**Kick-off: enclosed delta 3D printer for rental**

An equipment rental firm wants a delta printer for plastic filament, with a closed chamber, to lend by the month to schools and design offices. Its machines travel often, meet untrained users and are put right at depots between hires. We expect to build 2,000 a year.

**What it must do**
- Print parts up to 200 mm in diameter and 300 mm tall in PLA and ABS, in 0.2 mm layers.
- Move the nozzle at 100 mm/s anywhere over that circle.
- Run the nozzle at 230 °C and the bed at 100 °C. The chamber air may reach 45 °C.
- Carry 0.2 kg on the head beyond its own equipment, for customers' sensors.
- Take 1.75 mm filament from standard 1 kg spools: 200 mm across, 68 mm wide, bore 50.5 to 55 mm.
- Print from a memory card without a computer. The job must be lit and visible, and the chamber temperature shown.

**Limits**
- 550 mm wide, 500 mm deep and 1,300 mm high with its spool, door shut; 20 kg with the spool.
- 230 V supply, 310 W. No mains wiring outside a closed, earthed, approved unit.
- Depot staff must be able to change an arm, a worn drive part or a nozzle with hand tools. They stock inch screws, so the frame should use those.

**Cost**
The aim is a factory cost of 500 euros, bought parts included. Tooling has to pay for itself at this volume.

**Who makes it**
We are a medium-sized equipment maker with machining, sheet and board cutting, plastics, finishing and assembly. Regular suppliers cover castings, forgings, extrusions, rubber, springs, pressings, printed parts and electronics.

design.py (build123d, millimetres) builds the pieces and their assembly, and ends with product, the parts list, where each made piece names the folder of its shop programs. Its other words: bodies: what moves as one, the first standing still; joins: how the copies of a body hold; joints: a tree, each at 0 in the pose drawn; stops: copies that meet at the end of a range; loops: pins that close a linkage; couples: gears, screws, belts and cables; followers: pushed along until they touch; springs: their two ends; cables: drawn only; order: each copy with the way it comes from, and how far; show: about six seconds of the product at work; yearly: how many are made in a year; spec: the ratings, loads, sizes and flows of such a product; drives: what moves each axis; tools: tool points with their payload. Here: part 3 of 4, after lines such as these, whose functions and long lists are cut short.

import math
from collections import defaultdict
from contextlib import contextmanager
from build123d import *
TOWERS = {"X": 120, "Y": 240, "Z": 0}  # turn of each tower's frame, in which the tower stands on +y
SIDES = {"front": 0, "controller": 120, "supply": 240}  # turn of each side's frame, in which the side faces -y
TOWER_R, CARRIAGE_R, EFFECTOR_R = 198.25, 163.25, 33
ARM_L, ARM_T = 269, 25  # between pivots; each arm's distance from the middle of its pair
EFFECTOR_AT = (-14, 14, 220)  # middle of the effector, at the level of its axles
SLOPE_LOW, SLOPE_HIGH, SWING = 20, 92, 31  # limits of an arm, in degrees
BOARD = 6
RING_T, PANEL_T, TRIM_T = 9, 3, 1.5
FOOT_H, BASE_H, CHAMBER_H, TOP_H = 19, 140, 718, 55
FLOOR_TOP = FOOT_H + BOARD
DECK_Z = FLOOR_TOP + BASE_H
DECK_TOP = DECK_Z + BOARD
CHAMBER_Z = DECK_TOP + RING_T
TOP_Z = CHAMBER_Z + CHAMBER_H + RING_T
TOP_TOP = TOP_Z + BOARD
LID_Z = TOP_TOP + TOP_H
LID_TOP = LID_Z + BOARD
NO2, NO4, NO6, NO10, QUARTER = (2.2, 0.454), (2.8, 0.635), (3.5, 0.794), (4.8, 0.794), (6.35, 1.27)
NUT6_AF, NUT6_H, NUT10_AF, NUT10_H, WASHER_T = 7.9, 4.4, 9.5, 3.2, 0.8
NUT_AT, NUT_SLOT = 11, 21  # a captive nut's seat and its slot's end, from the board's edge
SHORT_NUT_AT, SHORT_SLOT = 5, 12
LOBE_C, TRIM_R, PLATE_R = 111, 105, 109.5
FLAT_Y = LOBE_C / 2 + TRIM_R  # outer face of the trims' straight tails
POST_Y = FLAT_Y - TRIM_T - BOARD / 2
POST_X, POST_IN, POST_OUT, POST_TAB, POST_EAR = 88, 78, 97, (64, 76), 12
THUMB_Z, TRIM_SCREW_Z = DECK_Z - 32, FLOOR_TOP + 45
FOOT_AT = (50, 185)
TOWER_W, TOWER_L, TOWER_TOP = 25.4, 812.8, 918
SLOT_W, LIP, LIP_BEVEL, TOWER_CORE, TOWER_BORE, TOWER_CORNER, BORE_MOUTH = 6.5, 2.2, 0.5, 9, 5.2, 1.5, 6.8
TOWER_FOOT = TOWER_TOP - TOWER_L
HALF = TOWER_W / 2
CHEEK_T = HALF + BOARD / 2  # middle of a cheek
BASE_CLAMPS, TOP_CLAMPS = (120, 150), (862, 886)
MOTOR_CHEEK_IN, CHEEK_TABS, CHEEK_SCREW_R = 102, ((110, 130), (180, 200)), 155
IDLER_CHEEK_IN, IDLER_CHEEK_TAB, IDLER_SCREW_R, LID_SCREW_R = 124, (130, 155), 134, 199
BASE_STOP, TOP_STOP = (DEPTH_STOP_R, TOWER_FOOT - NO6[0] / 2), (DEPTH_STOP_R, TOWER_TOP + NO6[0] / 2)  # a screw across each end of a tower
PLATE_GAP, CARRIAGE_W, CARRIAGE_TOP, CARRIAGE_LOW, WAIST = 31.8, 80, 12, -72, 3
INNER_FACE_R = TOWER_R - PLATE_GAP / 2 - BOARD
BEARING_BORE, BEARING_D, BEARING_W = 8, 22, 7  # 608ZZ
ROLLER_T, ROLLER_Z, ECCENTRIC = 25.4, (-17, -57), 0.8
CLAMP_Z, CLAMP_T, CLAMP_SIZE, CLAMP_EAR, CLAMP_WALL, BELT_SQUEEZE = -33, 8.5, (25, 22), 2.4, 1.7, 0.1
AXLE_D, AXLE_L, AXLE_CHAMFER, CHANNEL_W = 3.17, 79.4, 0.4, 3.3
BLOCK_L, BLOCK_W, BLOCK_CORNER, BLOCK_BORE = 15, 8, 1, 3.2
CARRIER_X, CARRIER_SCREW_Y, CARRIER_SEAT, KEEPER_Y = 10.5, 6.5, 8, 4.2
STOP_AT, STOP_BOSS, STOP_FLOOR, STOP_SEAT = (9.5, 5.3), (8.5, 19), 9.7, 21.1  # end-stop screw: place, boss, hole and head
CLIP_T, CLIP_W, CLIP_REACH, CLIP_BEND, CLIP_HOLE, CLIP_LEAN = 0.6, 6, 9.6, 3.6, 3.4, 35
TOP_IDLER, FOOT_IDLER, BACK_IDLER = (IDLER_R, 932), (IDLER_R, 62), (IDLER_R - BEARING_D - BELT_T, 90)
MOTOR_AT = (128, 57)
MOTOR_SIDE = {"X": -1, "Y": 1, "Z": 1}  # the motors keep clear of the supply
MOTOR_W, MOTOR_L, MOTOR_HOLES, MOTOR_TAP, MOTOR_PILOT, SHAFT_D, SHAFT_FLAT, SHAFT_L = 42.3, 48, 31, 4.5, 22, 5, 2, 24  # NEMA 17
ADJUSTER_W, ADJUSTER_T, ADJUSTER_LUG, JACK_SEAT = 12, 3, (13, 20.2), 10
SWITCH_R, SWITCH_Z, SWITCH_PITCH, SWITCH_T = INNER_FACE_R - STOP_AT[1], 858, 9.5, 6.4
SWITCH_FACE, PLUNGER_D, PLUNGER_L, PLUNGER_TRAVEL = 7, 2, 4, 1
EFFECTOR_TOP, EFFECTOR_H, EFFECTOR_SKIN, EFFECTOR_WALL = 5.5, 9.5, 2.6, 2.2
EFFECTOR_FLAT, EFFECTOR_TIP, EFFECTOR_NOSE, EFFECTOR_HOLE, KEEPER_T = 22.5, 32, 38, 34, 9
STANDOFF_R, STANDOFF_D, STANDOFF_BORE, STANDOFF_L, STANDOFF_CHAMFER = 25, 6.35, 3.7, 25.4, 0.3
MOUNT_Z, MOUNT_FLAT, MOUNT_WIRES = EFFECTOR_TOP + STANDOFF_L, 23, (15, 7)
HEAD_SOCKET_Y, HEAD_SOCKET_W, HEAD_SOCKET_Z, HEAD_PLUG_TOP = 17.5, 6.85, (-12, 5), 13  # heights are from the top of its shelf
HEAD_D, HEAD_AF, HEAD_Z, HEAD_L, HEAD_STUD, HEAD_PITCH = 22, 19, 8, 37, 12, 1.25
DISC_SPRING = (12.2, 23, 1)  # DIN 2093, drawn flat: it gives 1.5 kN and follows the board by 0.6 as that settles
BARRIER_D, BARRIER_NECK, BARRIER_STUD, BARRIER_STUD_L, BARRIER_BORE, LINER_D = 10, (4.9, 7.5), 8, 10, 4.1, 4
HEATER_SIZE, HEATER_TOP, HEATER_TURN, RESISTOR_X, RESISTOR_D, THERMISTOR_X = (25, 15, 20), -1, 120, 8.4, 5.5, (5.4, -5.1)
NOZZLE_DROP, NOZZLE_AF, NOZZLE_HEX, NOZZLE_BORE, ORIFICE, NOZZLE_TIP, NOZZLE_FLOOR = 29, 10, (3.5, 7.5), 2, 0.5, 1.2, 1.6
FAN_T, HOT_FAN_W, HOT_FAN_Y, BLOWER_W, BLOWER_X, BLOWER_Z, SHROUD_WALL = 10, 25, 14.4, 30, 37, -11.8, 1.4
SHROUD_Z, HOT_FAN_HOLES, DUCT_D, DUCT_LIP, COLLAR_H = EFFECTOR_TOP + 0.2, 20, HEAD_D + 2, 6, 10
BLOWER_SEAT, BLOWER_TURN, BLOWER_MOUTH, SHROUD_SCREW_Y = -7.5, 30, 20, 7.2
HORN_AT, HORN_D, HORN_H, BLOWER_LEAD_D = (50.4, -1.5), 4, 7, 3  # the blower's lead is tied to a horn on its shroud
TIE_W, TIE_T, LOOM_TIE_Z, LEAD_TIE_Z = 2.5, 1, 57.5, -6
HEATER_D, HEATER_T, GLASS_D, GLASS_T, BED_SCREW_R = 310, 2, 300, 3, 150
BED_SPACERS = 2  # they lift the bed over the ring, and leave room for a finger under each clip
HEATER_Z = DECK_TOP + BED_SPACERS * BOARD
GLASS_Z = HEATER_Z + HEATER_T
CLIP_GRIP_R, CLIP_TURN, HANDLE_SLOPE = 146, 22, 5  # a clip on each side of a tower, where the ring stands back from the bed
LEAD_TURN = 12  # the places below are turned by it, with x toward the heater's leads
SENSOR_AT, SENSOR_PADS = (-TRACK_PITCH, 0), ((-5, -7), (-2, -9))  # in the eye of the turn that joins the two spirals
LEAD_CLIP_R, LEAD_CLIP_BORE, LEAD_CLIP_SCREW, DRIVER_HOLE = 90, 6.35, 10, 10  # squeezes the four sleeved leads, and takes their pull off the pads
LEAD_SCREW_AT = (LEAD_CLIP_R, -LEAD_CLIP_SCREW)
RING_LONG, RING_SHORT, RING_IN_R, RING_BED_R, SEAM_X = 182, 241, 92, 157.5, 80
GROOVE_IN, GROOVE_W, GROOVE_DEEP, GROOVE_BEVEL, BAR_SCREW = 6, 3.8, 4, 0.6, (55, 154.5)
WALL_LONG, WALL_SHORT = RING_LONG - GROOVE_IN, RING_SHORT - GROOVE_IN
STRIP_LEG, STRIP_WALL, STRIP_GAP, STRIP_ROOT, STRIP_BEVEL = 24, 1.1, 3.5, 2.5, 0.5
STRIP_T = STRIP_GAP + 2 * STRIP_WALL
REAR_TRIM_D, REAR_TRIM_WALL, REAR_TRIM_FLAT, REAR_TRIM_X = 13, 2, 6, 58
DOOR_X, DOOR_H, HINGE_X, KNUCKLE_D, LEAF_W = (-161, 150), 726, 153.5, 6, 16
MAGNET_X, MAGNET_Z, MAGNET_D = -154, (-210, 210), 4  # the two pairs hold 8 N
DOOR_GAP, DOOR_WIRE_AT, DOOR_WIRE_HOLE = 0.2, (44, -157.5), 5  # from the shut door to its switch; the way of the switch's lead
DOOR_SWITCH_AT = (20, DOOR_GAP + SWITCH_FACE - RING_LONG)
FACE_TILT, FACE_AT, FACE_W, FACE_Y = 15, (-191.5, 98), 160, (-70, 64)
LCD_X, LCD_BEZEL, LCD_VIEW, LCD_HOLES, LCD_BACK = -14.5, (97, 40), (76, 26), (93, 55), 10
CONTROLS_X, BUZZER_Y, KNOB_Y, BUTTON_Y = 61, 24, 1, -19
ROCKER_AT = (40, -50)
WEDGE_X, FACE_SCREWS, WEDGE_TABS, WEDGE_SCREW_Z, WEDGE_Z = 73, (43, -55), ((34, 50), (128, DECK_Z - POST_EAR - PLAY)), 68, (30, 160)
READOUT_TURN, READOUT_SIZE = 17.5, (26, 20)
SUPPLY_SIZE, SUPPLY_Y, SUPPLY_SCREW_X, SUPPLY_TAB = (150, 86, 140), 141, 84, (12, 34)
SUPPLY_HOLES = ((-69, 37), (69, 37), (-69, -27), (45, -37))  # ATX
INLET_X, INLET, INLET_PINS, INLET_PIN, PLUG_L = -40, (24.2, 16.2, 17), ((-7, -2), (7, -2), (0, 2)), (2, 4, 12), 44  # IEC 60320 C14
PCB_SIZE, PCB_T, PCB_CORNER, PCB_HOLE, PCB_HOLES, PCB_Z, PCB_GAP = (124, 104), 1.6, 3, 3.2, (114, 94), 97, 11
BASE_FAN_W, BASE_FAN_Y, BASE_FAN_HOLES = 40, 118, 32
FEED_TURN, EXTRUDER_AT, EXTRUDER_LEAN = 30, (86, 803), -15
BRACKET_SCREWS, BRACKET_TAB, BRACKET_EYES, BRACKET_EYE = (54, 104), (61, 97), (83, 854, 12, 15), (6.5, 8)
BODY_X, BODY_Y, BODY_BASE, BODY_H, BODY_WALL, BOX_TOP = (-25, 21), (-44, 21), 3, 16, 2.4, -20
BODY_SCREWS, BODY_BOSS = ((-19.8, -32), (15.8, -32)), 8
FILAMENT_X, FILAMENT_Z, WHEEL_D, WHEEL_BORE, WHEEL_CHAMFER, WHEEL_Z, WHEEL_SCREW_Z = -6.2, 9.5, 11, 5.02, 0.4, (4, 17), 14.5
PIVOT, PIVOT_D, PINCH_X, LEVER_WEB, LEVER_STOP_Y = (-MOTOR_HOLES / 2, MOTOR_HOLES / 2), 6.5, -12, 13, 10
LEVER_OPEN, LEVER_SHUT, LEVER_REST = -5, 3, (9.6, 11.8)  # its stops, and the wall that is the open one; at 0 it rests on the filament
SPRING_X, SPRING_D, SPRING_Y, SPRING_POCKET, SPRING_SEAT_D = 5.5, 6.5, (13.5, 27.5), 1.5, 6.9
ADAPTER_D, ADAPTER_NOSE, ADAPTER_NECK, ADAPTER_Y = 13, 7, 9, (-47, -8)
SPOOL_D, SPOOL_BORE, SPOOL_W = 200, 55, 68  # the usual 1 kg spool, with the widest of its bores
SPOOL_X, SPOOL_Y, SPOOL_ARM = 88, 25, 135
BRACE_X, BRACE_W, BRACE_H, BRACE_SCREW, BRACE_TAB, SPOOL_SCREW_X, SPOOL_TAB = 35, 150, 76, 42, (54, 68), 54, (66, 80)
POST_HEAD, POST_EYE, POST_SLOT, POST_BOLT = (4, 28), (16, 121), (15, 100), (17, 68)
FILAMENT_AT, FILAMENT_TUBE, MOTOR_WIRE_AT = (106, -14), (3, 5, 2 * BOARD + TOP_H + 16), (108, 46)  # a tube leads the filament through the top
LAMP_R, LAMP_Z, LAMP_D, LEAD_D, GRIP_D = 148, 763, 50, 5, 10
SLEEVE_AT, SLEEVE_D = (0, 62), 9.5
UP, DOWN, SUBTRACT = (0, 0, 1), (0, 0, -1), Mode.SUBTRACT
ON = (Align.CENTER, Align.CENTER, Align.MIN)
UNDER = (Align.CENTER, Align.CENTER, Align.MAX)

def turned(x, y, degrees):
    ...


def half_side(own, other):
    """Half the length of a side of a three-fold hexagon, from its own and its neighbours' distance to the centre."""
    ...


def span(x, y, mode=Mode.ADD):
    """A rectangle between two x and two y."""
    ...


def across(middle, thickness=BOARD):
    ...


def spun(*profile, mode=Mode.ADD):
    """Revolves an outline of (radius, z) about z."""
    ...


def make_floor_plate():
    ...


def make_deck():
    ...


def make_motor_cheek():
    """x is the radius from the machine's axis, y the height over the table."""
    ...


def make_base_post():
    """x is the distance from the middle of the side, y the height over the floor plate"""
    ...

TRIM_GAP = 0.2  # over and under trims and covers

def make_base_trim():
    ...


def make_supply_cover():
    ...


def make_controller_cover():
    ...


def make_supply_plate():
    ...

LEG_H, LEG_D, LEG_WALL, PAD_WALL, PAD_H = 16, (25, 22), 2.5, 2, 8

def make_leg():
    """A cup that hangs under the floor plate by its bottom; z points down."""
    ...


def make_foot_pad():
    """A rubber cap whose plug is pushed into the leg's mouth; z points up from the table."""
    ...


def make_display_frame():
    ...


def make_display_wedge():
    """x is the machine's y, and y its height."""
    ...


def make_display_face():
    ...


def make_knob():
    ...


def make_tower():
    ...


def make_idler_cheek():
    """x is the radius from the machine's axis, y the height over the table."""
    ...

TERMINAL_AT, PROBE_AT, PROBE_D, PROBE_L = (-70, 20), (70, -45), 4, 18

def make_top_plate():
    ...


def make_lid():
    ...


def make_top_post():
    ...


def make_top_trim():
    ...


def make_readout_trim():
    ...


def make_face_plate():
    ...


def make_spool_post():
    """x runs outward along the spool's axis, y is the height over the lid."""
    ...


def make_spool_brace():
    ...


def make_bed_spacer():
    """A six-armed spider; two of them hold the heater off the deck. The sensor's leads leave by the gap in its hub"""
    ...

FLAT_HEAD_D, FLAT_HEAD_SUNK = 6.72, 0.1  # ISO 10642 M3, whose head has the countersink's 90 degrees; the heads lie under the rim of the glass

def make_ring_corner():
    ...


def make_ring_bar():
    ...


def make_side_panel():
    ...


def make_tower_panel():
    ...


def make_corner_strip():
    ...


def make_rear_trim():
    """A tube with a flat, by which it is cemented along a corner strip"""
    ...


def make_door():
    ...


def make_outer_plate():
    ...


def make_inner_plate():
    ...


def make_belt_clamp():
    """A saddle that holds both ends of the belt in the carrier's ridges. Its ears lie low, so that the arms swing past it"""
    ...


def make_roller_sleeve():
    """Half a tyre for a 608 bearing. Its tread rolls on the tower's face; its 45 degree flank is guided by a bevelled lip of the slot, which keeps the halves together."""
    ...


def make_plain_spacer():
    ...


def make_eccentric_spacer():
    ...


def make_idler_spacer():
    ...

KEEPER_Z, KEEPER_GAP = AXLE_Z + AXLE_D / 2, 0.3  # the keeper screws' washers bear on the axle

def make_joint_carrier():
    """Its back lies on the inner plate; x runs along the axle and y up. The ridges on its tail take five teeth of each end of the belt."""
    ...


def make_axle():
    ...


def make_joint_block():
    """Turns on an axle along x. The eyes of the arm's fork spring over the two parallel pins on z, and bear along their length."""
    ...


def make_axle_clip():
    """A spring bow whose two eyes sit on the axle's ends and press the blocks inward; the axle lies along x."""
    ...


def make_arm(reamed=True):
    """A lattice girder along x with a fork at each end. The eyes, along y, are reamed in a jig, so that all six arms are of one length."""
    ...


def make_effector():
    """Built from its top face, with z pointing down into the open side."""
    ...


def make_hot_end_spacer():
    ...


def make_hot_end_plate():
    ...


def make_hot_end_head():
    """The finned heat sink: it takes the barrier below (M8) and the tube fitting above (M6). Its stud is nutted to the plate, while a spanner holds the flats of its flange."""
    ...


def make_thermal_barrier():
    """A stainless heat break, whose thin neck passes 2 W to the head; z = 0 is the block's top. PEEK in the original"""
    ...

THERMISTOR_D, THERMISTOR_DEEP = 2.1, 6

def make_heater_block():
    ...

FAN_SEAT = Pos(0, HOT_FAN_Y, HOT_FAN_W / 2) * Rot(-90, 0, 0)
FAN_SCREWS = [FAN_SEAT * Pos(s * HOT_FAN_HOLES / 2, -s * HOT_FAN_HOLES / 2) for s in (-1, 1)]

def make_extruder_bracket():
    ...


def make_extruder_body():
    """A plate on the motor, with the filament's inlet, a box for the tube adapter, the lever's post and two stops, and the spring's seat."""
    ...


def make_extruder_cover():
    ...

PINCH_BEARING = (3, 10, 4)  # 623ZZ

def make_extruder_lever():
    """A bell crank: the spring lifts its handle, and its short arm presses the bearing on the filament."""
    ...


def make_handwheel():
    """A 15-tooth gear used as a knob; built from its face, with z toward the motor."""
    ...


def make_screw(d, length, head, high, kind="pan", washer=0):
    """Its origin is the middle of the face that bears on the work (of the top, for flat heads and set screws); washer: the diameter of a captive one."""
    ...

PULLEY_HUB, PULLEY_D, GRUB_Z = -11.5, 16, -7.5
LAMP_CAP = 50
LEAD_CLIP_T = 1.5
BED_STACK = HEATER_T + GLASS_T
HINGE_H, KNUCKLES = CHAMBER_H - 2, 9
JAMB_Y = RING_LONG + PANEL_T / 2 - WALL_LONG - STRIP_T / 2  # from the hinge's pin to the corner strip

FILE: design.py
def hinge_leaf(fixed):
    """A leaf of the clear continuous hinge, about its pin."""
    pitch = HINGE_H / KNUCKLES
    with BuildPart() as leaf:
        with BuildSketch():
            if fixed:
                span((0.5, LEAF_W), (KNUCKLE_D / 2 + 0.2, JAMB_Y))
            else:
                span((-LEAF_W, -KNUCKLE_D / 2 - 0.2), (PANEL_T / 2, KNUCKLE_D / 2))
        extrude(amount=HINGE_H)
        for k in range(not fixed, KNUCKLES, 2):
            with BuildSketch(Plane.XY.offset(k * pitch + 0.05)):
                Circle(KNUCKLE_D / 2)
                if fixed:
                    span((0.5, 2.5), (0, JAMB_Y))
                else:
                    span((-KNUCKLE_D, 0), (PANEL_T / 2, KNUCKLE_D / 2))
            extrude(amount=pitch - 0.1)
        Cylinder(1.2 if fixed else 1.25, HINGE_H, align=ON, mode=Mode.ADD if fixed else SUBTRACT)
    return leaf.part


def make_spool():
    """Each flange has a rim, and a ribbed recess round the hub."""
    core, wound, rim = SPOOL_BORE / 2, 62, SPOOL_D / 2
    flange = [(core, 0), (core + 2, 0), (core + 2, 2), (core + 9, 2), (core + 9, 0.8), (rim - 3, 0.8), (rim - 3, 0), (rim, 0), (rim, 3.5), (wound, 3.5)]
    with BuildPart() as spool:
        spun(*flange, *[(r, SPOOL_W - z) for r, z in reversed(flange)])
        with Locations((0, 0, SPOOL_W / 2)), PolarLocations(core + 5.5, 8):
            Box(8, 1.6, SPOOL_W - 1.6)
        with Locations((-80, -15, SPOOL_W)):
            Cylinder(9, 3.5, align=UNDER, mode=SUBTRACT)
    return spool.part


# ---------------------------------------------------------------- places, in the order of assembly

PLACES, BODIES = defaultdict(list), defaultdict(list, frame=[])
ORDER, JOINS, JOINTS, LOOPS, COUPLES, FOLLOWERS, STOPS, DRIVES, SPRINGS = ([] for _ in range(9))
BENCHES = [ORDER]


def spot(frame, *point):
    return [round(v, 4) for v in (frame * Pos(*point)).position]


def way(frame, *direction):
    return [round(v, 6) for v in (frame * Pos(*direction)).position - frame.position]


def aim(origin, z, x=None):
    return Plane(origin, z_dir=z, x_dir=x).location


def upright(y, z=0, x=0):
    """A plate across a frame's y axis: its thickness runs toward -y."""
    return aim((x, y, z), (0, -1, 0), (1, 0, 0))


def radial(t):
    """A plate along a tower's radius: its thickness runs toward +x."""
    return aim((t, 0, 0), (1, 0, 0), (0, 1, 0))


OVER = Rot(180, 0, 0)


def put(piece, place, body="frame"):
    PLACES[piece].append(place)
    BODIES[body].append(f"{piece}-{len(PLACES[piece])}")
    return BODIES[body][-1]


def step(names, direction, travel):
    BENCHES[-1].append({"put": list(names), **({"from": list(direction), "travel": travel} if BENCHES[-1] else {})})


def fit(piece, place, body="frame", side=UP, travel=30):
    """Puts a copy in, from this side of its own axes."""
    name = put(piece, place, body)
    step([name], way(place, *side), travel)
    return name


def reach_in(piece, place, path, body="frame"):
    """Puts a copy in by several straight moves, given from its place outward."""
    name = put(piece, place, body)
    ORDER.append({"put": [name], "path": path})
    return name


@contextmanager
def group(name, direction, travel):
    """What is fitted within is built aside, and goes in as one."""
    BENCHES.append([])
    yield
    ORDER.append({"group": name, "steps": BENCHES.pop()})
    step(["@" + name], direction, travel)


def join(a, b, how):
    JOINS.append([a, b, how])


def hinge(name, on, moves, frame, **more):
    JOINTS.append({"name": name, "type": "hinge", "on": on, "moves": moves, "at": spot(frame, 0, 0, 0), "axis": way(frame, *UP), **more})


def bolt(screw, head, grip, body="frame", nut="Lock nut", washers=(False, False)):
    """A screw whose head bears at this place, with its nut beyond the grip."""
    under, over = (WASHER_T * w for w in washers)
    if under:
        fit("Washer", head, body, travel=8)
    name = fit(screw, head * Pos(0, 0, under), body, travel=grip + 16)
    if over:
        fit("Washer", head * Pos(0, 0, -grip) * OVER, body, travel=12)
    fit(nut, head * Pos(0, 0, -grip - over) * OVER, body, travel=12)
    return name


def captive(head, through=BOARD, seat=NUT_AT, nut="Lock nut"):
    """The nut in a board's slot; the place is that of its screw's head, with x across the board."""
    fit(nut, head * Pos(0, 0, -through - seat) * OVER, side=(1, 0, 0), travel=10)


def t_nut(piece, place, board, body="frame"):
    join(fit(piece, place, body, travel=8), board, "press")  # its prongs are driven into the board


def motor(face, body):
    """A stepper with its face at this place."""
    parts = [put("Motor case", face), put("Motor shaft", face, body)]
    step(parts, way(face, *DOWN), 40)
    return parts


def bearing(place, fixed, turning, piece="Bearing"):
    """A ball bearing whose side stands at this place; its outer ring turns."""
    rings = [put(piece + " inner ring", place, fixed), put(piece + " outer ring", place, turning)]
    step(rings, way(place, *UP), 12)
    return rings


def idler(tower, at, name, direction, travel):
    """A 608 bearing between two spacers, in the belt's plane."""
    axis = tower * radial(0) * Pos(at)
    with group(name, direction, travel):
        fit("Idler spacer", axis * Pos(0, 0, -HALF))
        rings = bearing(axis * Pos(0, 0, -BEARING_W / 2), "frame", name)
        fit("Idler spacer", axis * Pos(0, 0, HALF) * OVER, side=DOWN, travel=12)
    hinge(name, "frame", name, axis)
    return rings[1]


def clamp_heads(tower, heights):
    """Where the screws that clamp a tower bear on its cheeks."""
    return [tower * aim((s * (HALF + BOARD), TOWER_R, z), (s, 0, 0), UP) for s in (-1, 1) for z in heights]


IN_SLOT = Pos(0, 0, -BOARD - LIP) * OVER


FRAMES = {k: Rot(0, 0, a) for k, a in TOWERS.items()}
FACES = {k: Rot(0, 0, a) for k, a in SIDES.items()}
FEED, LEADS = Rot(0, 0, FEED_TURN), Rot(0, 0, LEAD_TURN)
DOOR_SWITCH = Pos(*DOOR_SWITCH_AT, CHAMBER_Z + SWITCH_T / 2)
DOOR_PIN = aim((DOOR_SWITCH_AT[0], -RING_LONG, CHAMBER_Z + SWITCH_T / 2), (0, 1, 0))  # the plunger's tip, pressed in by the shut door
SUPPLY = FACES["supply"] * upright(-SUPPLY_Y, FLOOR_TOP + SUPPLY_SIZE[1] / 2)
WHEELS, PULLEYS, TOWER_NAMES, STOP_SCREWS = defaultdict(dict), {}, {}, {}


def motor_mount(k):
    tower, s = FRAMES[k], MOTOR_SIDE[k]
    cheeks = {1: tower * radial(HALF), -1: tower * radial(-HALF - BOARD)}
    face = tower * aim((s * (HALF + BOARD), *MOTOR_AT), (-s, 0, 0), (0, -1, 0))
    with group(f"motor mount {k}", UP, 160):
        fit("Motor cheek", cheeks[s])
        parts = motor(face * Rot(0, 0, 90 * (1 - s)), f"pulley {k}")
        for corner in GridLocations(MOTOR_HOLES, MOTOR_HOLES, 2, 2):
            fit("Washer", face * corner * Pos(0, 0, BOARD), travel=8)
            fit("Motor screw, thread lock", face * corner * Pos(0, 0, BOARD + WASHER_T), travel=14)  # a key reaches it through the other cheek
        wheel = face * Rot(0, 0, 90 * (1 - s)) * Pos(0, 0, BOARD + HALF)
        PULLEYS[k] = fit("Pulley", wheel, f"pulley {k}", travel=25)
        for turn, seat in ((0, SHAFT_FLAT), (90, SHAFT_D / 2)):
            fit("Pulley set screw, thread lock", wheel * Pos(0, 0, GRUB_Z) * Rot(0, 0, turn) * Rot(0, 90, 0) * Pos(0, 0, seat + 5), f"pulley {k}", travel=8)
        fit("Motor cheek", cheeks[-s], side=(0, 0, -s))
        for name, at, direction in (("foot idler", FOOT_IDLER, way(tower, 0, 1, 0)), ("back idler", BACK_IDLER, UP)):
            WHEELS[k][name] = idler(tower, at, f"{name} {k}", direction, 100)
            bolt("Idler screw", cheeks[1] * Pos(*at, BOARD), TOWER_W + 2 * BOARD, washers=(True, True))
        bolt("Idler screw", cheeks[1] * Pos(*BASE_STOP, BOARD), TOWER_W + 2 * BOARD, washers=(True, True))
        for head in clamp_heads(tower, BASE_CLAMPS):
            fit("Tower screw", head, travel=16)
            fit("Nut plate", head * IN_SLOT, travel=6)
    hinge(f"pulley {k}", "frame", f"pulley {k}", face)
    DRIVES.append({"joint": f"tower {k}", "by": parts, "rated": 55, "peak": 74, "speed": 300})  # forces at standstill; a stepper gives less at full speed


def edge_screw(head, screw="Frame screw", through=BOARD):
    captive(head, through)
    fit(screw, head, travel=35)


def post_place(face, s, z):
    return face * aim((0, s * BOARD / 2 - POST_Y, z), (0, -s, 0), (s, 0, 0))


def build_base():
    fit("Floor plate", Pos(0, 0, FOOT_H))
    for tower in FRAMES.values():
        for s in (-1, 1):
            under = tower * Pos(s * FOOT_AT[0], FOOT_AT[1], FOOT_H) * OVER
            leg = fit("Leg", under)
            bolt("Leg screw", under * Pos(0, 0, LEG_WALL), LEG_WALL + BOARD, nut="Nylon nut")
            join(fit("Foot pad", under * Pos(0, 0, FOOT_H) * OVER, side=DOWN, travel=10), leg, "press")
    face = FACES["supply"]
    plate = face * upright(-SUPPLY_Y, FLOOR_TOP)
    fit("Supply plate", plate, side=(0, 1, 0))
    for s in (-1, 1):
        edge_screw(face * aim((s * SUPPLY_SCREW_X, -SUPPLY_Y - BOARD / 2, FOOT_H), DOWN, (0, 1, 0)))
    fit("Power supply", SUPPLY, side=(0, 1, 0), travel=100)
    for at in SUPPLY_HOLES:
        fit("Supply screw", SUPPLY * Pos(*at, BOARD), travel=16)
    fan = FACES["controller"] * Pos(0, -BASE_FAN_Y, FLOOR_TOP)
    fit("Base fan", fan)
    for s in (-1, 1):
        bolt("Frame screw", fan * Pos(s * BASE_FAN_HOLES / 2, s * BASE_FAN_HOLES / 2, -BOARD) * OVER, BOARD + FAN_T)
    for k, tower in FRAMES.items():
        motor_mount(k)
        for s in (-1, 1):
            edge_screw(tower * aim((s * CHEEK_T, CHEEK_SCREW_R, FOOT_H), DOWN, (s, 0, 0)))
    for face in FACES.values():
        for s in (-1, 1):
            post = fit("Base post", post_place(face, s, FLOOR_TOP), side=(0, 1, 0), travel=150)
            t_nut("Cover T-nut", face * aim((s * POST_X, BOARD / 2 - POST_Y, THUMB_Z), (0, 1, 0)), post)
            edge_screw(face * aim((s * POST_X, -POST_Y, FOOT_H), DOWN, (0, -1, 0)))
    with group("deck", UP, 30):
        deck = fit("Deck", Pos(0, 0, DECK_Z))
        for place in PolarLocations(BED_SCREW_R, 6, 30):
            t_nut("Bed T-nut", Pos(0, 0, DECK_Z) * place * OVER, deck)
        t_nut("Carrier T-nut", LEADS * Pos(*LEAD_SCREW_AT, DECK_TOP), deck)
    for tower in FRAMES.values():
        for s in (-1, 1):
            edge_screw(tower * aim((s * CHEEK_T, CHEEK_SCREW_R, DECK_TOP), UP, (s, 0, 0)))
    for face in FACES.values():
        fit("Ring bar", face * Pos(0, 0, DECK_TOP))
        for s in (-1, 1):
            bolt("Frame screw", face * Pos(s * BAR_SCREW[0], -BAR_SCREW[1], CHAMBER_Z), RING_T + BOARD)
    for tower in FRAMES.values():
        fit("Ring corner", tower * Pos(0, 0, DECK_TOP))
    for face in FACES.values():
        for s in (-1, 1):
            edge_screw(face * aim((s * POST_X, -POST_Y, CHAMBER_Z), UP, (0, -1, 0)), "Long frame screw", RING_T + BOARD)
    step([put("End switch", DOOR_SWITCH), put("Switch plunger", DOOR_PIN, "door plunger")], UP, 12)
    for x in across(0, SWITCH_PITCH):
        bolt("Door switch screw, thread lock", DOOR_SWITCH * Pos(x, 0, SWITCH_T / 2), SWITCH_T + RING_T, nut="Switch nut")
    for n in range(BED_SPACERS):
        fit("Bed spacer", Pos(0, 0, DECK_TOP + n * BOARD))
    with group("bed", UP, 30):
        heater = fit("Bed heater", Pos(0, 0, HEATER_Z))
        join(fit("Thermistor", LEADS * Pos(*SENSOR_AT, GLASS_Z - 4.1) * OVER), heater, "glue")
    for place in PolarLocations(BED_SCREW_R, 6, 30):
        fit("Bed screw", Pos(0, 0, GLASS_Z - FLAT_HEAD_SUNK) * place)
    reach_in("Lead clip", LEADS * Pos(LEAD_CLIP_R, 0, DECK_Z), [[0, 0, -30], way(FACES["controller"], 0, -150, 0)])  # over the leads, by the open side of the base
    fit("Face screw", LEADS * Pos(*LEAD_SCREW_AT, DECK_Z - 2 * LEAD_CLIP_T) * OVER, travel=DECK_Z)
    glass = fit("Glass", Pos(0, 0, GLASS_Z))
    for tower in TOWERS.values():
        for s in (-1, 1):
            place = Rot(0, 0, tower + 90 + s * CLIP_TURN) * Pos(CLIP_GRIP_R, 0, HEATER_Z)
            handles = [place * Pos(0, 0, BED_STACK / 2) * flip * Pos(0.6, 0, BED_STACK / 2 + 1.7) * Rot(0, -HANDLE_SLOPE, 0) for flip in (Pos(), OVER)]
            parts = [put("Binder clip", place), *[put("Clip handle", handle) for handle in handles]]
            step(parts, way(place, 1, 0, 0), 11)  # pinched open by its two handles, which stay folded back
            join(parts[0], glass, "clamp")  # it squeezes glass and heater together
    for k, tower in FRAMES.items():
        TOWER_NAMES[k] = fit("Tower", tower * Pos(0, TOWER_R, TOWER_FOOT), travel=90)
    return glass


def carriage_heights(x, y, z):
    """Height of each carriage's axle for this place of the effector."""
    radius = CARRIAGE_R - EFFECTOR_R
    return {k: z + math.sqrt(ARM_L ** 2 - math.dist((x, y), turned(0, radius, a)) ** 2) for k, a in TOWERS.items()}


POSE = carriage_heights(*EFFECTOR_AT)
HOME = SWITCH_Z - SWITCH_FACE - STOP_SEAT - 2.5  # the stop screw's head has pressed the plunger in
LOWEST = GLASS_Z + GLASS_T + NOZZLE_DROP + ARM_L * math.sin(math.radians(SLOPE_LOW))
EFFECTOR = Pos(EFFECTOR_AT)
HEAD_SOCKET = EFFECTOR * Pos(0, HEAD_SOCKET_Y, SHROUD_Z + HOT_FAN_W)


def arm_ends(k, s):
    """The places of an arm's upper and lower block."""
    top, low = Vector(spot(FRAMES[k], s * ARM_T, CARRIAGE_R, POSE[k])), Vector(spot(EFFECTOR * FRAMES[k], s * ARM_T, EFFECTOR_R, 0))
    axle = Vector(way(FRAMES[k], 1, 0, 0))
    return [aim(p, axle.cross(low - top), axle) for p in (top, low)]


def axle_set(name, middle, k, end, body, direction):
    """An axle is pushed through its clip and two blocks; the clip's bow lies on +z of the middle."""
    with group(name, direction, 30):
        fit("Axle clip", middle, body)
        for s, hand in ((-1, "left"), (1, "right")):
            fit("Joint block", arm_ends(k, s)[end], f"{('upper', 'lower')[end]} block {k} {hand}", (-s, 0, 0), 10)
        fit("Axle", middle * Rot(0, 90, 0), body, travel=AXLE_L)


def carriage(k):
    body, level = f"carriage {k}", FRAMES[k] * Pos(0, 0, POSE[k])
    inner = level * upright(INNER_FACE_R)  # the inner plate's face toward the bed
    with group(body, UP, TOWER_TOP + 100 - POSE[k]):
        plate = fit("Inner plate", inner * Pos(0, 0, -BOARD), body)
        for s in (-1, 1):
            t_nut("Carrier T-nut", inner * Pos(s * CARRIER_X, -s * CARRIER_SCREW_Y, -BOARD) * OVER, plate, body)
            t_nut("Small T-nut", inner * Pos(s * CLAMP_T, CLAMP_Z, -BOARD) * OVER, plate, body)
        fit("Joint carrier", inner, body)
        for s in (-1, 1):
            fit("Carrier screw, thread lock", inner * Pos(s * CARRIER_X, -s * CARRIER_SCREW_Y, CARRIER_SEAT), body)
        STOP_SCREWS[k] = fit("Stop screw", inner * aim((STOP_AT[0], STOP_SEAT, STOP_AT[1]), (0, 1, 0)), body, travel=12)
        axle_set(f"upper axle {k}", level * Pos(0, CARRIAGE_R), k, 0, body, way(inner, *UP))
        for s in (-1, 1):
            fit("Keeper screw", inner * Pos(s * CARRIER_X, s * KEEPER_Y, KEEPER_Z), body, travel=12)
        screws = []
        for s, spacer, throw in ((-1, "Plain spacer", 0), (1, "Eccentric spacer", ECCENTRIC)):
            for z, level_name in zip(ROLLER_Z, ("upper", "lower")):
                roller, axis = f"roller {k} {level_name} {'left' if s < 0 else 'right'}", inner * Pos(s * ROLLER_T, z - throw, -BOARD - PLATE_GAP / 2)
                with group(roller, way(inner, *DOWN), 40):
                    fit(spacer, axis * Pos(0, 0, -PLATE_GAP / 2), body)
                    ring = bearing(axis * Pos(0, 0, -BEARING_W / 2), body, roller)[1]
                    sleeves = [fit("Roller sleeve", axis * flip, roller, travel=25) for flip in (Pos(), OVER)]
                    fit(spacer, axis * Pos(0, 0, PLATE_GAP / 2) * Rot(0, 180, 0), body, DOWN, 12)
                for sleeve in sleeves:
                    join(sleeve, ring, "press")
                hinge(roller, body, roller, axis)
                COUPLES.append({"follows": roller, "drive": f"tower {k}", "friction": True, "between": [sleeves[0], TOWER_NAMES[k]]})
                screws.append(inner * Pos(s * ROLLER_T, z))
        fit("Outer plate", inner * Pos(0, 0, -2 * BOARD - PLATE_GAP), body, DOWN)
        for head in screws:
            bolt("Roller screw", head, PLATE_GAP + 2 * BOARD, body, washers=(True, True))
    JOINTS.insert(0, {"name": f"tower {k}", "type": "slide", "on": "frame", "moves": body, "at": spot(level, 0, TOWER_R, 0), "axis": list(UP),
                      "range": [round(LOWEST - POSE[k], 2), round(HOME - POSE[k], 2)]})

def build_effector():
    body = "effector"
    with group("effector", (0, -1, 0), 260):
        fit("Effector", EFFECTOR * Pos(0, 0, EFFECTOR_TOP) * Rot(0, 180, 0), body)
        for k, tower in FRAMES.items():
            middle = EFFECTOR * tower * Pos(0, EFFECTOR_R)
            axle_set(f"lower axle {k}", middle * Rot(180 + CLIP_LEAN, 0, 0), k, 1, body, DOWN)
            for s in (-1, 1):
                fit("Keeper screw", middle * Pos(s * KEEPER_T, -KEEPER_Y, -AXLE_D / 2) * OVER, body, travel=12)
        posts = [EFFECTOR * Rot(0, 0, a) * Pos(STANDOFF_R, 0) for a in (270, 150, BLOWER_TURN)]
        for post in posts:
            fit("Hot-end spacer", post * Pos(0, 0, EFFECTOR_TOP), body)
        shroud = EFFECTOR * FRAMES["X"] * Pos(0, 0, SHROUD_Z)
        with group("hot-end fan", UP, 35):
            shelf = fit("Fan shroud", shroud, body)
            fit("Hot-end fan", shroud * FAN_SEAT, body)
            for hole in FAN_SCREWS:
                fit("Fan screw", shroud * hole * Pos(0, 0, FAN_T), body, travel=20)
            socket = fit("Head socket", HEAD_SOCKET, body)
            join(socket, shelf, "snap")
        heater = EFFECTOR * Pos(0, 0, HEATER_TOP) * Rot(0, 0, HEATER_TURN)
        with group("hot end", UP, 70):
            fit("Thermal barrier", heater, body)
            fit("Hot-end head", EFFECTOR * Pos(0, 0, HEAD_Z), body)
            fit("Liner", heater * Pos(0, 0, -BARRIER_STUD_L), body, travel=60)
            fit("Hot-end plate", EFFECTOR * Pos(0, 0, MOUNT_Z), body)
            fit("Disc spring", EFFECTOR * Pos(0, 0, MOUNT_Z + BOARD), body)
            fit("Hot-end nut", EFFECTOR * Pos(0, 0, MOUNT_Z + BOARD + DISC_SPRING[2]), body)
            fitting = fit("Tube fitting", EFFECTOR * Pos(0, 0, HEAD_Z + HEAD_L), body)
        with group("heater", DOWN, 30):
            block = fit("Heater block", heater, body)
            for s in (-1, 1):
                join(fit("Heating resistor", heater * Pos(s * RESISTOR_X, 0, -1), body), block, "glue")  # bedded in a cement that bears 300 C
            join(fit("Thermistor", heater * Pos(*THERMISTOR_X, 4 - THERMISTOR_DEEP), body), block, "glue")
            fit("Nozzle", EFFECTOR * Pos(0, 0, -NOZZLE_DROP), body, DOWN)
        for post in posts:
            bolt("Idler screw", post * Pos(0, 0, EFFECTOR_TOP - EFFECTOR_SKIN) * OVER, EFFECTOR_SKIN + STANDOFF_L + BOARD, body, washers=(False, True))
        blower = EFFECTOR * Rot(0, 0, BLOWER_TURN)
        duct = fit("Blower shroud", blower, body, DOWN)
        for s in (-1, 1):
            fit("Trim screw", blower * Pos(STANDOFF_R, s * SHROUD_SCREW_Y, BLOWER_SEAT) * OVER, body)
        join(fit("Blower", blower * Pos(BLOWER_X, 0, BLOWER_Z), body, (1, 0, 0), 35), duct, "snap")
    join(fit("Head plug", HEAD_SOCKET, body, travel=12), socket, "snap")
    for piece, place, post in (("Loom tie", EFFECTOR * Pos(0, 0, LOOM_TIE_Z), fitting), ("Lead tie", blower * Pos(*HORN_AT, LEAD_TIE_Z), duct)):
        tie = put(piece, place * Rot(0, 0, 90), body)
        ORDER.append({"put": [tie], "in_place": "tied"})
        join(tie, post, "tie")


def build_arms():
    """Each arm has two crossed pivots at each end."""
    for k, tower in FRAMES.items():
        for s, hand in ((-1, "left"), (1, "right")):
            name, (top, low) = f"{k} {hand}", arm_ends(k, s)
            along, pin, axle = (low.position - top.position).normalized(), Vector(way(top, *UP)), Vector(way(top, 1, 0, 0))
            place = aim((top.position + low.position) / 2, along.cross(pin), along)
            arm = put("Arm", place, f"arm {name}")
            step([arm], list(axle * s), 22)  # each fork is spread 2 mm a side and goes on endways, one after the other
            for end in ("upper", "lower"):
                join(arm, BODIES[f"{end} block {name}"][0], "snap")
            slope = math.degrees(math.atan2(-along.Z, -along.dot(Vector(way(tower, 0, 1, 0)))))
            swing = math.degrees(math.asin(along.dot(axle)))
            pitch, yaw = [SLOPE_LOW - slope, SLOPE_HIGH - slope], [swing - SWING, swing + SWING]
            hinge(f"upper axle {name}", f"carriage {k}", f"upper block {name}", top * Rot(0, 90, 0), range=[round(v, 1) for v in pitch])
            hinge(f"upper fork {name}", f"upper block {name}", f"arm {name}", top, range=[round(v, 1) for v in yaw])
            hinge(f"lower fork {name}", f"arm {name}", f"lower block {name}", low * OVER, range=[round(v, 1) for v in yaw])
            if name == "X left":
                hinge("lower axle", f"lower block {name}", "effector", low * Rot(0, -90, 0), range=[round(v, 1) for v in pitch])
            else:
                LOOPS.extend({"between": [f"lower block {name}", "effector"], "at": spot(low, x, 0, 0), "axis": list(axle)} for x in across(0, BLOCK_L - 4))


def build_walls():
    """The panels stand in the ring's groove; the strips slide down over their edges."""
    z, panels, strips = CHAMBER_Z - GROOVE_DEEP, {}, {}
    for k, bar in (("controller", "Ring bar-2"), ("supply", "Ring bar-3")):
        join(fit("Side panel", FACES[k] * upright(PANEL_T / 2 - WALL_LONG, z), side=(0, 1, 0)), bar, "rests")  # free to grow in grooves and channels
    for n, (k, tower) in enumerate(FRAMES.items(), 1):
        panels[TOWERS[k] + 90] = fit("Tower panel", tower * upright(WALL_SHORT + STRIP_GAP / 2 - 0.05, z), side=(0, 1, 0))  # cemented to the strips' outer lips
        join(panels[TOWERS[k] + 90], f"Ring corner-{n}", "rests")
    for k, face in FACES.items():
        for s in (-1, 1):
            strips[k, s] = fit("Corner strip", face * Pos(s * half_side(WALL_LONG, WALL_SHORT), -WALL_LONG, CHAMBER_Z) * Rot(0, 0, -s * 150), travel=CHAMBER_H + 10)
            join(strips[k, s], panels[(SIDES[k] + 270 + s * 60) % 360], "glue")
    for s, k in ((-1, "supply"), (1, "controller")):
        join(fit("Rear trim", Pos(s * REAR_TRIM_X, WALL_SHORT - STRIP_T / 2 - REAR_TRIM_FLAT, CHAMBER_Z)), strips[k, s], "glue")
    return strips


EXTRUDER = FEED * upright(-BOARD / 2) * Pos(EXTRUDER_AT) * Rot(0, 0, EXTRUDER_LEAN)


def build_extruder():
    body = fit("Extruder body", EXTRUDER)
    parts = motor(EXTRUDER, "drive wheel")
    for corner in GridLocations(MOTOR_HOLES, MOTOR_HOLES, 2, 2):
        if tuple(corner.position)[:2] != PIVOT:
            fit("Short motor screw, thread lock", EXTRUDER * corner * Pos(0, 0, BODY_BASE), travel=24)
    fit("Drive wheel", EXTRUDER * Pos(0, 0, WHEEL_Z[0]), "drive wheel")
    fit("Wheel set screw, thread lock", EXTRUDER * Pos(SHAFT_FLAT + 3, 0, WHEEL_SCREW_Z) * Rot(0, 90, 0), "drive wheel", travel=8)
    pinch = EXTRUDER * Pos(PINCH_X, 0, FILAMENT_Z + PINCH_BEARING[2] / 2) * OVER
    with group("lever", way(EXTRUDER, *UP), 25):
        lever = fit("Extruder lever", EXTRUDER, "lever")
        bearing(pinch, "lever", "pinch roller", "Pinch bearing")
        bolt("Pinch screw, thread lock", pinch * Pos(0, 0, PINCH_BEARING[2]), BODY_H - FILAMENT_Z + PINCH_BEARING[2] / 2, "lever", "Pinch nut")
    fit("Washer", EXTRUDER * Pos(*PIVOT, BODY_H + 0.2))
    fit("Pivot screw, thread lock", EXTRUDER * Pos(*PIVOT, BODY_H + 0.2 + WASHER_T))
    spring = fit("Lever spring", EXTRUDER * aim((SPRING_X, SPRING_Y[0], FILAMENT_Z), (0, 1, 0), (1, 0, 0)), side=(0, -1, 0), travel=20)
    adapter = EXTRUDER * aim((FILAMENT_X, ADAPTER_Y[0], FILAMENT_Z), (0, 1, 0), (1, 0, 0))
    fit("Tube adapter", adapter, side=(0, -1, 0))
    fit("Tube fitting", adapter * OVER)
    join(fit("Handwheel", EXTRUDER * Pos(0, 0, SHAFT_L + 1.5) * OVER, "drive wheel", DOWN), parts[1], "press")
    fit("Extruder cover", EXTRUDER * Pos(0, 0, BODY_H))
    for at in BODY_SCREWS:
        bolt("Long frame screw", EXTRUDER * Pos(*at, BODY_H + PANEL_T), PANEL_T + BODY_H + BOARD, washers=(False, True))
    hinge("extruder", "frame", "drive wheel", EXTRUDER)
    hinge("lever", "frame", "lever", EXTRUDER * Pos(PIVOT), range=[LEVER_OPEN, LEVER_SHUT], holds_by="load")  # the filament holds it off its stop, with 41 N
    hinge("pinch roller", "lever", "pinch roller", pinch)
    STOPS.extend({"joint": "lever", "at": at, "between": [lever, body]} for at in (LEVER_OPEN, LEVER_SHUT))
    SPRINGS.append({"copy": spring, "from": ["frame", spot(EXTRUDER, SPRING_X, SPRING_Y[0], FILAMENT_Z)], "to": ["lever", spot(EXTRUDER, SPRING_X, SPRING_Y[1], FILAMENT_Z)]})
    DRIVES.append({"joint": "extruder", "by": parts, "rated": 0.35, "peak": 0.47, "speed": 520})


READOUT = FRAMES["Y"] * Pos(0, LOBE_C, TOP_TOP + TOP_H / 2) * Rot(0, 0, READOUT_TURN - 60) * aim((0, TRIM_R, 0), (0, 1, 0), (-1, 0, 0))


def build_top():
    """The top is lowered until its stop screws lie on the towers' ends, and then screwed to nuts that wait in their slots."""
    clamps = [head for tower in FRAMES.values() for head in clamp_heads(tower, TOP_CLAMPS)]
    for head in clamps:
        fit("Sprung nut plate", head * IN_SLOT, side=(1, 0, 0), travel=80)
    with group("top", UP, 220):
        plate = fit("Top plate", Pos(0, 0, TOP_Z))
        for tower in FRAMES.values():
            fit("Ring corner", tower * Pos(0, 0, TOP_Z) * Rot(0, 180, 0))
        for face in FACES.values():
            fit("Ring bar", face * Pos(0, 0, TOP_Z) * Rot(0, 180, 0))
            for s in (-1, 1):
                bolt("Frame screw", face * Pos(s * BAR_SCREW[0], -BAR_SCREW[1], TOP_Z - RING_T) * OVER, RING_T + BOARD)
                fit("Top post", post_place(face, s, TOP_TOP), side=(0, 1, 0))
                edge_screw(face * aim((s * POST_X, -POST_Y, TOP_Z - RING_T), DOWN, (0, 1, 0)), "Long frame screw", RING_T + BOARD)
        for k, tower in FRAMES.items():
            fit("Idler cheek", tower * radial(HALF), side=(0, 1, 0), travel=70)
            place = tower * radial(HALF - SWITCH_T / 2) * Pos(SWITCH_R, SWITCH_Z)
            tip = tower * Pos(HALF - SWITCH_T / 2, SWITCH_R, SWITCH_Z - SWITCH_FACE - PLUNGER_TRAVEL)
            switch = [put("End switch", place), put("Switch plunger", tip, f"plunger {k}")]
            step(switch, way(place, *DOWN), 12)
            JOINTS.append({"name": f"plunger {k}", "type": "slide", "on": "frame", "moves": f"plunger {k}", "at": spot(tip, 0, 0, PLUNGER_L / 2), "axis": list(UP), "range": [0, PLUNGER_TRAVEL]})
            FOLLOWERS.append({"joint": f"plunger {k}", "between": [switch[1], STOP_SCREWS[k]], "toward": -1})
            STOPS.append({"joint": f"tower {k}", "at": round(HOME - POSE[k], 2), "between": [STOP_SCREWS[k], switch[0]]})
            for x in across(0, SWITCH_PITCH):
                bolt("Switch screw, thread lock", place * Pos(x, 0, SWITCH_T / 2 + BOARD), SWITCH_T + BOARD, nut="Switch nut")
            fit("Idler cheek", tower * radial(-HALF - BOARD), side=(0, 1, 0), travel=70)
            for s in (-1, 1):
                edge_screw(tower * aim((s * CHEEK_T, IDLER_SCREW_R, TOP_Z), DOWN, (s, 0, 0)))
            bolt("Idler screw", tower * radial(HALF) * Pos(*TOP_STOP, BOARD), TOWER_W + 2 * BOARD, washers=(True, True))
            WHEELS[k]["top idler"] = idler(tower, TOP_IDLER, f"top idler {k}", UP, 60)
            hangers = [tower * aim((s * (HALF + BOARD), *TOP_IDLER), (s, 0, 0), (0, s, 0)) for s in (-1, 1)]
            for place in hangers:
                fit("Belt adjuster", place, side=(0, 1, 0), travel=50)
            bolt("Roller screw", hangers[1] * Pos(0, 0, ADJUSTER_T), TOWER_W + 2 * (BOARD + ADJUSTER_T))
            for place in hangers:
                fit("Adjusting screw", place * aim((0, JACK_SEAT + 15.9, -BOARD / 2), (0, 1, 0)))
        fit("Extruder bracket", FEED * upright(BOARD / 2), side=(0, -1, 0))
        for x in BRACKET_SCREWS:
            edge_screw(FEED * aim((x, 0, TOP_TOP), UP, (0, 1, 0)))
        build_extruder()
        for face in FACES.values():
            grip = fit("Cord grip", face * Pos(0, -LAMP_R, TOP_TOP))
            holder = fit("Lamp holder", face * Pos(0, -LAMP_R, LAMP_Z + LAMP_CAP), side=DOWN)
            join(grip, plate, "snap")
            join(holder, grip, "crimp")  # the bush pinches the lead as it snaps in
            join(fit("Lamp", face * Pos(0, -LAMP_R, LAMP_Z), side=DOWN), holder, "press")  # sprung contacts grip its pins
        grip = fit("Cord grip", FEED * Pos(*FILAMENT_AT, TOP_TOP))
        join(grip, plate, "snap")
        join(fit("Filament tube", FEED * Pos(*FILAMENT_AT, TOP_Z - 10)), grip, "crimp")
        join(fit("Sleeve grip", Pos(*SLEEVE_AT, TOP_TOP)), plate, "snap")
        join(fit("Probe", Pos(*PROBE_AT, TOP_TOP + 2 - PROBE_L)), plate, "glue")
        fit("Terminal block", Pos(*TERMINAL_AT, TOP_TOP))
        bolt("Short frame screw", Pos(*TERMINAL_AT, TOP_Z) * OVER, BOARD + 4)
    for head in clamps:
        fit("Tower screw", head, travel=100)  # through a side panel's slot, or the doorway


def build_belts():
    for k, tower in FRAMES.items():
        belt = put("Belt", tower * radial(0))
        ORDER.append({"put": [belt], "in_place": "threaded"})
        seat = tower * upright(INNER_FACE_R, POSE[k] + CLAMP_Z)
        doorway = [way(seat, 0, 0, 40), [0, 0, 70], [0, -450, 0]]
        clamp = reach_in("Belt clamp", seat, doorway, f"carriage {k}")
        for s in (-1, 1):
            reach_in("Clamp screw, thread lock", seat * Pos(s * CLAMP_T, 0, CLAMP_EAR), doorway, f"carriage {k}")
        COUPLES.append({"follows": f"pulley {k}", "drive": f"tower {k}", "between": [PULLEYS[k], clamp], "belt": belt})  # 20 teeth of 2 mm: 40 mm a turn
        for name, wheel in WHEELS[k].items():
            COUPLES.append({"follows": f"{name} {k}", "drive": f"pulley {k}", "between": [wheel, PULLEYS[k]], "belt": belt, **({"crossed": True} if name == "back idler" else {})})


DISPLAY = Pos(0, *FACE_AT) * Rot(90 - FACE_TILT, 0, 0)
CONTROLLER = FACES["controller"] * aim((0, PCB_GAP - FLAT_Y, PCB_Z), (0, 1, 0), (-1, 0, 0))
HOLDER = FEED * Pos(0, SPOOL_Y, LID_TOP)
SPOOL = HOLDER * aim((SPOOL_X, 0, SPOOL_ARM - math.sqrt(SPOOL_BORE ** 2 - BOARD ** 2) / 2), (1, 0, 0), (0, 1, 0))


def build_covers():
    for k, tower in FRAMES.items():
        fit("Base trim", tower * Pos(0, LOBE_C, FLOOR_TOP + TRIM_GAP), side=(0, 1, 0), travel=90)
        strip = fit("Readout trim" if k == "Y" else "Top trim", tower * Pos(0, LOBE_C, TOP_TOP + TRIM_GAP), side=(0, 1, 0), travel=90)
        if k == "Y":
            meter = [put("Readout", READOUT), put("Readout digits", READOUT * Pos(-3, 0))]
            step(meter, way(READOUT, *UP), 20)
            join(meter[0], strip, "glue")
            join(*meter, "glue")  # they come as one unit
    for face in FACES.values():
        fit("Face plate", face * upright(-FLAT_Y, TOP_TOP + TOP_H / 2))
        for s in (-1, 1):
            bolt("Short frame screw", face * upright(-FLAT_Y - PANEL_T, TOP_TOP + TOP_H / 2, s * POST_X), PANEL_T + TRIM_T + BOARD)
            fit("Trim screw", face * upright(-FLAT_Y, TRIM_SCREW_Z, s * POST_X))
    fit("Supply cover", FACES["supply"] * upright(-FLAT_Y))
    join(fit("Mains plug", SUPPLY * Pos(INLET_X, 0), travel=70), "Power supply-1", "press")  # sprung contacts grip the inlet's pins
    with group("controller", way(CONTROLLER, *DOWN), 60):
        cover = fit("Controller cover", FACES["controller"] * upright(-FLAT_Y))
        corners = [CONTROLLER * c for c in GridLocations(*PCB_HOLES, 2, 2)]
        for corner in corners:
            t_nut("Small T-nut", corner * Pos(0, 0, -PCB_GAP - BOARD) * OVER, cover)
            fit("Board spacer", corner * Pos(0, 0, -PCB_GAP))
        fit("Controller board", CONTROLLER)
        for corner in corners:
            fit("Board screw", corner * Pos(0, 0, PCB_T))
    with group("display", (0, -1, 0), 60):
        window = DISPLAY * Pos(LCD_X, 0, -LCD_BACK)
        unit = [put("Display board", DISPLAY), put("Display bezel", window), put("Display glass", window), put("Encoder shaft", DISPLAY * Pos(CONTROLS_X, KNOB_Y), "knob")]
        step(unit, UP, 30)
        for part in unit[1:3]:
            join(part, unit[0], "glue")  # the unit comes with its bezel's tabs twisted over
        for corner in GridLocations(*LCD_HOLES, 2, 2):
            fit("Display spacer", window * corner)
        face = fit("Display face", DISPLAY * Pos(0, 0, -PANEL_T))
        for corner in GridLocations(*LCD_HOLES, 2, 2):
            fit("Display screw", window * corner * Pos(0, 0, LCD_BACK))
        join(fit("Knob", DISPLAY * Pos(CONTROLS_X, KNOB_Y, 1), "knob"), unit[-1], "press")
        join(fit("Power switch", DISPLAY * Pos(ROCKER_AT)), face, "snap")
        for s in (-1, 1):
            fit("Display wedge", radial(s * WEDGE_X - BOARD / 2), side=(0, 0, s))
            for y in FACE_SCREWS:
                captive(DISPLAY * Pos(s * WEDGE_X, y) * Rot(0, 0, 90 - 90 * s), PANEL_T, SHORT_NUT_AT - 0.5)
                fit("Face screw", DISPLAY * Pos(s * WEDGE_X, y))
        fit("Display frame", upright(-FLAT_Y), side=DOWN, travel=40)
        for s in (-1, 1):
            edge_screw(aim((s * WEDGE_X, -FLAT_Y, WEDGE_SCREW_Z), (0, 1, 0), (s, 0, 0)))
    hinge("knob", "frame", "knob", DISPLAY * Pos(CONTROLS_X, KNOB_Y))
    for face in FACES.values():
        for s in (-1, 1):
            fit("Thumb screw", face * upright(-FLAT_Y - BOARD, THUMB_Z, s * POST_X))
    heads = [tower * Pos(-CHEEK_T, LID_SCREW_R, LID_TOP) for tower in FRAMES.values()]
    for head in heads:
        captive(head, BOARD, SHORT_NUT_AT, "Nylon nut")
    with group("lid", UP, 30):
        fit("Lid", Pos(0, 0, LID_Z))
        fit("Spool brace", HOLDER * radial(BRACE_X - BOARD / 2), side=(0, 1, 0))
        post = fit("Spool post", HOLDER * upright(BOARD / 2), side=(0, 1, 0), travel=60)
        bolt("Face screw", HOLDER * upright(-BOARD / 2, POST_BOLT[1], POST_BOLT[0]), BOARD)
        for at, normal in (((SPOOL_SCREW_X, 0), (0, 1, 0)), ((BRACE_X, -BRACE_SCREW), (1, 0, 0)), ((BRACE_X, BRACE_SCREW), (1, 0, 0))):
            edge_screw(HOLDER * aim((*at, -BOARD), DOWN, normal))
    for head in heads:
        fit("Thumb screw", head)
    join(reach_in("Spool", SPOOL, [[0, 0, 10], way(SPOOL, 0, 0, 100)]), post, "rests")


def build_door(strips):
    pin, door = Pos(HINGE_X, -RING_LONG - PANEL_T / 2, CHAMBER_Z + 1), upright(-RING_LONG, CHAMBER_Z + CHAMBER_H / 2)
    leaves = [put("Hinge jamb leaf", pin), put("Hinge door leaf", pin, "door")]
    step(leaves, (0, -1, 0), 20)
    join(leaves[0], strips["front", 1], "glue")
    jamb = [fit("Magnet", door * Pos(MAGNET_X, z, RING_LONG * -1 + WALL_LONG + STRIP_T / 2)) for z in MAGNET_Z]
    panel = fit("Door", door, "door")
    join(panel, leaves[1], "glue")
    for z, fixed in zip(MAGNET_Z, jamb):
        moving = fit("Magnet", door * Pos(MAGNET_X, z), "door")
        join(fixed, strips["front", -1], "glue")
        join(moving, panel, "glue")
    hinge("door", "frame", "door", pin, range=[0, 180], holds_by=[moving, fixed])
    JOINTS.append({"name": "door plunger", "type": "slide", "on": "frame", "moves": "door plunger", "at": spot(DOOR_PIN, 0, 0, PLUNGER_L / 2), "axis": way(DOOR_PIN, *UP),
                   "range": [DOOR_GAP - PLUNGER_TRAVEL, DOOR_GAP]})
    FOLLOWERS.append({"joint": "door plunger", "between": [BODIES["door plunger"][0], panel], "toward": -1})
    STOPS.extend({"joint": "door", "at": at, "between": [panel, ring]} for at, ring in ((0, "Ring bar-1"), (180, "Ring corner-2")))


GLASS = build_base()
for key in TOWERS:
    carriage(key)
build_effector()
build_arms()
STRIPS = build_walls()
build_top()
build_belts()
build_covers()
join(reach_in("Printed part", Pos(0, 0, GLASS_Z + GLASS_T), [[0, -66, 0], [0, 0, 6], [0, -230, 0]]), GLASS, "rests")
build_door(STRIPS)

PAN4, PAN6, PAN_M3, M3, SHEET4 = (5.5, 2), (6.9, 2.5), (5.6, 2.4), (3, 0.5), (2.8, 1.06)
SCREWS = {  # what is bought; thread; length, head and kind
    "Frame screw": ("pan head screw #6-32 x 1 in", NO6, 25.4, *PAN6),
    "Long frame screw": ("pan head screw #6-32 x 1-1/4 in", NO6, 31.75, *PAN6),
    "Short frame screw": ("pan head screw #6-32 x 5/8 in", NO6, 15.9, *PAN6),
    "Face screw": ("pan head screw #6-32 x 1/2 in", NO6, 12.7, *PAN6),
    "Idler screw": ("pan head screw #6-32 x 1-3/4 in", NO6, 44.45, *PAN6),
    "Roller screw": ("pan head screw #6-32 x 2 in", NO6, 50.8, *PAN6),
    "Supply screw": ("nylon pan head screw #6-32 x 1/2 in", NO6, 12.7, *PAN6),
    "Adjusting screw": ("thread-forming slotted pan head screw #6-32 x 5/8 in", NO6, 15.9, *PAN6, "slotted"),
    "Stop screw": ("thread-forming slotted pan head screw #6-32 x 3/8 in", NO6, 9.5, *PAN6, "slotted"),
    "Carrier screw, thread lock": ("socket cap screw #6-32 x 5/8 in", NO6, 15.9, 5.7, 3.5, "cap"),
    "Tower screw": ("button head socket screw 1/4-20 x 1/2 in", QUARTER, 12.7, 11.1, 3.4, "button"),
    "Leg screw": ("nylon pan head screw #10-32 x 5/8 in", NO10, 15.9, 9.4, 3.3),
    "Thumb screw": ("nylon thumb screw #10-32 x 5/8 in", NO10, 15.9, 12.7, 5, "thumb"),
    "Clamp screw, thread lock": ("pan head screw #4-40 x 3/8 in with captive 1/4 in washer (SEMS)", NO4, 9.5 - WASHER_T, *PAN4, "pan", 6.35),
    "Board screw": ("pan head screw #4-40 x 3/4 in", NO4, 19, *PAN4),
    "Display screw": ("black pan head screw #4-40 x 9/16 in", NO4, 14.3, *PAN4),
    "Bed screw": ("ISO10642 M3x20", M3, 20, FLAT_HEAD_D, 0, "flat"),
    "Switch screw, thread lock": ("pan head screw #2-56 x 9/16 in", NO2, 14.3, 4.2, 1.6),
    "Door switch screw, thread lock": ("pan head screw #2-56 x 3/4 in", NO2, 19, 4.2, 1.6),
    "Trim screw": ("pan head sheet-metal screw #4 x 3/8 in", SHEET4, 9.5, *PAN4),
    "Keeper screw": ("pan head sheet-metal screw #4 x 5/16 in with captive 3/8 in washer (SEMS)", SHEET4, 7.9 - WASHER_T, *PAN4, "pan", 9.5),  # ASME B18.13, type B regular
    "Motor screw, thread lock": ("ISO4762 M3x10", M3, 10, 5.5, 3, "cap"),
    "Short motor screw, thread lock": ("ISO7045 M3x6", M3, 6, *PAN_M3),
    "Pivot screw, thread lock": ("ISO7045 M3x20", M3, 20, *PAN_M3),
    "Pinch screw, thread lock": ("ISO7045 M3x12", M3, 12, *PAN_M3),
    "Fan screw": ("TAPPING 2.2x16", (2.2, 0.99), 16, 4.2, 1.8),
    "Pulley set screw, thread lock": ("ISO4026 M3x5", M3, 5, 3, 0, "set"),
    "Wheel set screw, thread lock": ("ISO4026 M3x3", M3, 3, 3, 0, "set"),
}


def copies(piece, shape=None):
    if shape is None:
        _, (d, _), *sizes = SCREWS[piece]
        shape = make_screw(d, *sizes)
    return [place * shape for place in PLACES[piece]]


if __name__ == "__main__":
    assembly = Compound(children=[
        *copies("Floor plate", make_floor_plate()),  # Floor plate
        *copies("Deck", make_deck()),  # Deck
        *copies("Motor cheek", make_motor_cheek()),  # Motor cheek
        *copies("Base post", make_base_post()),  # Base post
        *copies("Supply plate", make_supply_plate()),  # Supply plate
        *copies("Supply cover", make_supply_cover()),  # Supply cover
        *copies("Controller cover", make_controller_cover()),  # Controller cover
        *copies("Display frame", make_display_frame()),  # Display frame
        *copies("Display wedge", make_display_wedge()),  # Display wedge
        *copies("Bed spacer", make_bed_spacer()),  # Bed spacer
        *copies("Top plate", make_top_plate()),  # Top plate
        *copies("Lid", make_lid()),  # Lid
        *copies("Idler cheek", make_idler_cheek()),  # Idler cheek
        *copies("Top post", make_top_post()),  # Top post
        *copies("Spool post", make_spool_post()),  # Spool post
        *copies("Spool brace", make_spool_brace()),  # Spool brace
        *copies("Extruder bracket", make_extruder_bracket()),  # Extruder bracket
        *copies("Inner plate", make_inner_plate()),  # Inner plate
        *copies("Outer plate", make_outer_plate()),  # Outer plate
        *copies("Hot-end plate", make_hot_end_plate()),  # Hot-end plate
        *copies("Ring corner", make_ring_corner()),  # Ring corner
        *copies("Ring bar", make_ring_bar()),  # Ring bar
        *copies("Base trim", make_base_trim()),  # Base trim
        *copies("Top trim", make_top_trim()),  # Top trim
        *copies("Readout trim", make_readout_trim()),  # Readout trim
        *copies("Face plate", make_face_plate()),  # Face plate
        *copies("Display face", make_display_face()),  # Display face
        *copies("Belt clamp", make_belt_clamp()),  # Belt clamp
        *copies("Extruder cover", make_extruder_cover()),  # Extruder cover
        *copies("Side panel", make_side_panel()),  # Side panel
        *copies("Tower panel", make_tower_panel()),  # Tower panel
        *copies("Door", make_door()),  # Door
        *copies("Corner strip", make_corner_strip()),  # Corner strip
        *copies("Rear trim", make_rear_trim()),  # Rear trim
        *copies("Tower", make_tower()),  # Tower
        *copies("Leg", make_leg()),  # Leg
        *copies("Foot pad", make_foot_pad()),  # Foot pad
        *copies("Knob", make_knob()),  # Knob
        *copies("Roller sleeve", make_roller_sleeve()),  # Roller sleeve
        *copies("Plain spacer", make_plain_spacer()),  # Plain spacer
        *copies("Eccentric spacer", make_eccentric_spacer()),  # Eccentric spacer
        *copies("Idler spacer", make_idler_spacer()),  # Idler spacer
        *copies("Joint carrier", make_joint_carrier()),  # Joint carrier
        *copies("Arm", make_arm()),  # Arm
        *copies("Effector", make_effector()),  # Effector
        *copies("Extruder body", make_extruder_body()),  # Extruder body
        *copies("Extruder lever", make_extruder_lever()),  # Extruder lever
        *copies("Handwheel", make_handwheel()),  # Handwheel
        *copies("Axle", make_axle()),  # Axle
        *copies("Joint block", make_joint_block()),  # Joint block
        *copies("Axle clip", make_axle_clip()),  # Axle clip
        *copies("Hot-end spacer", make_hot_end_spacer()),  # Hot-end spacer
        *copies("Hot-end head", make_hot_end_head()),  # Hot-end head
        *copies("Thermal barrier", make_thermal_barrier()),  # Thermal barrier
        *copies("Heater block", make_heater_block()),  # Heater block
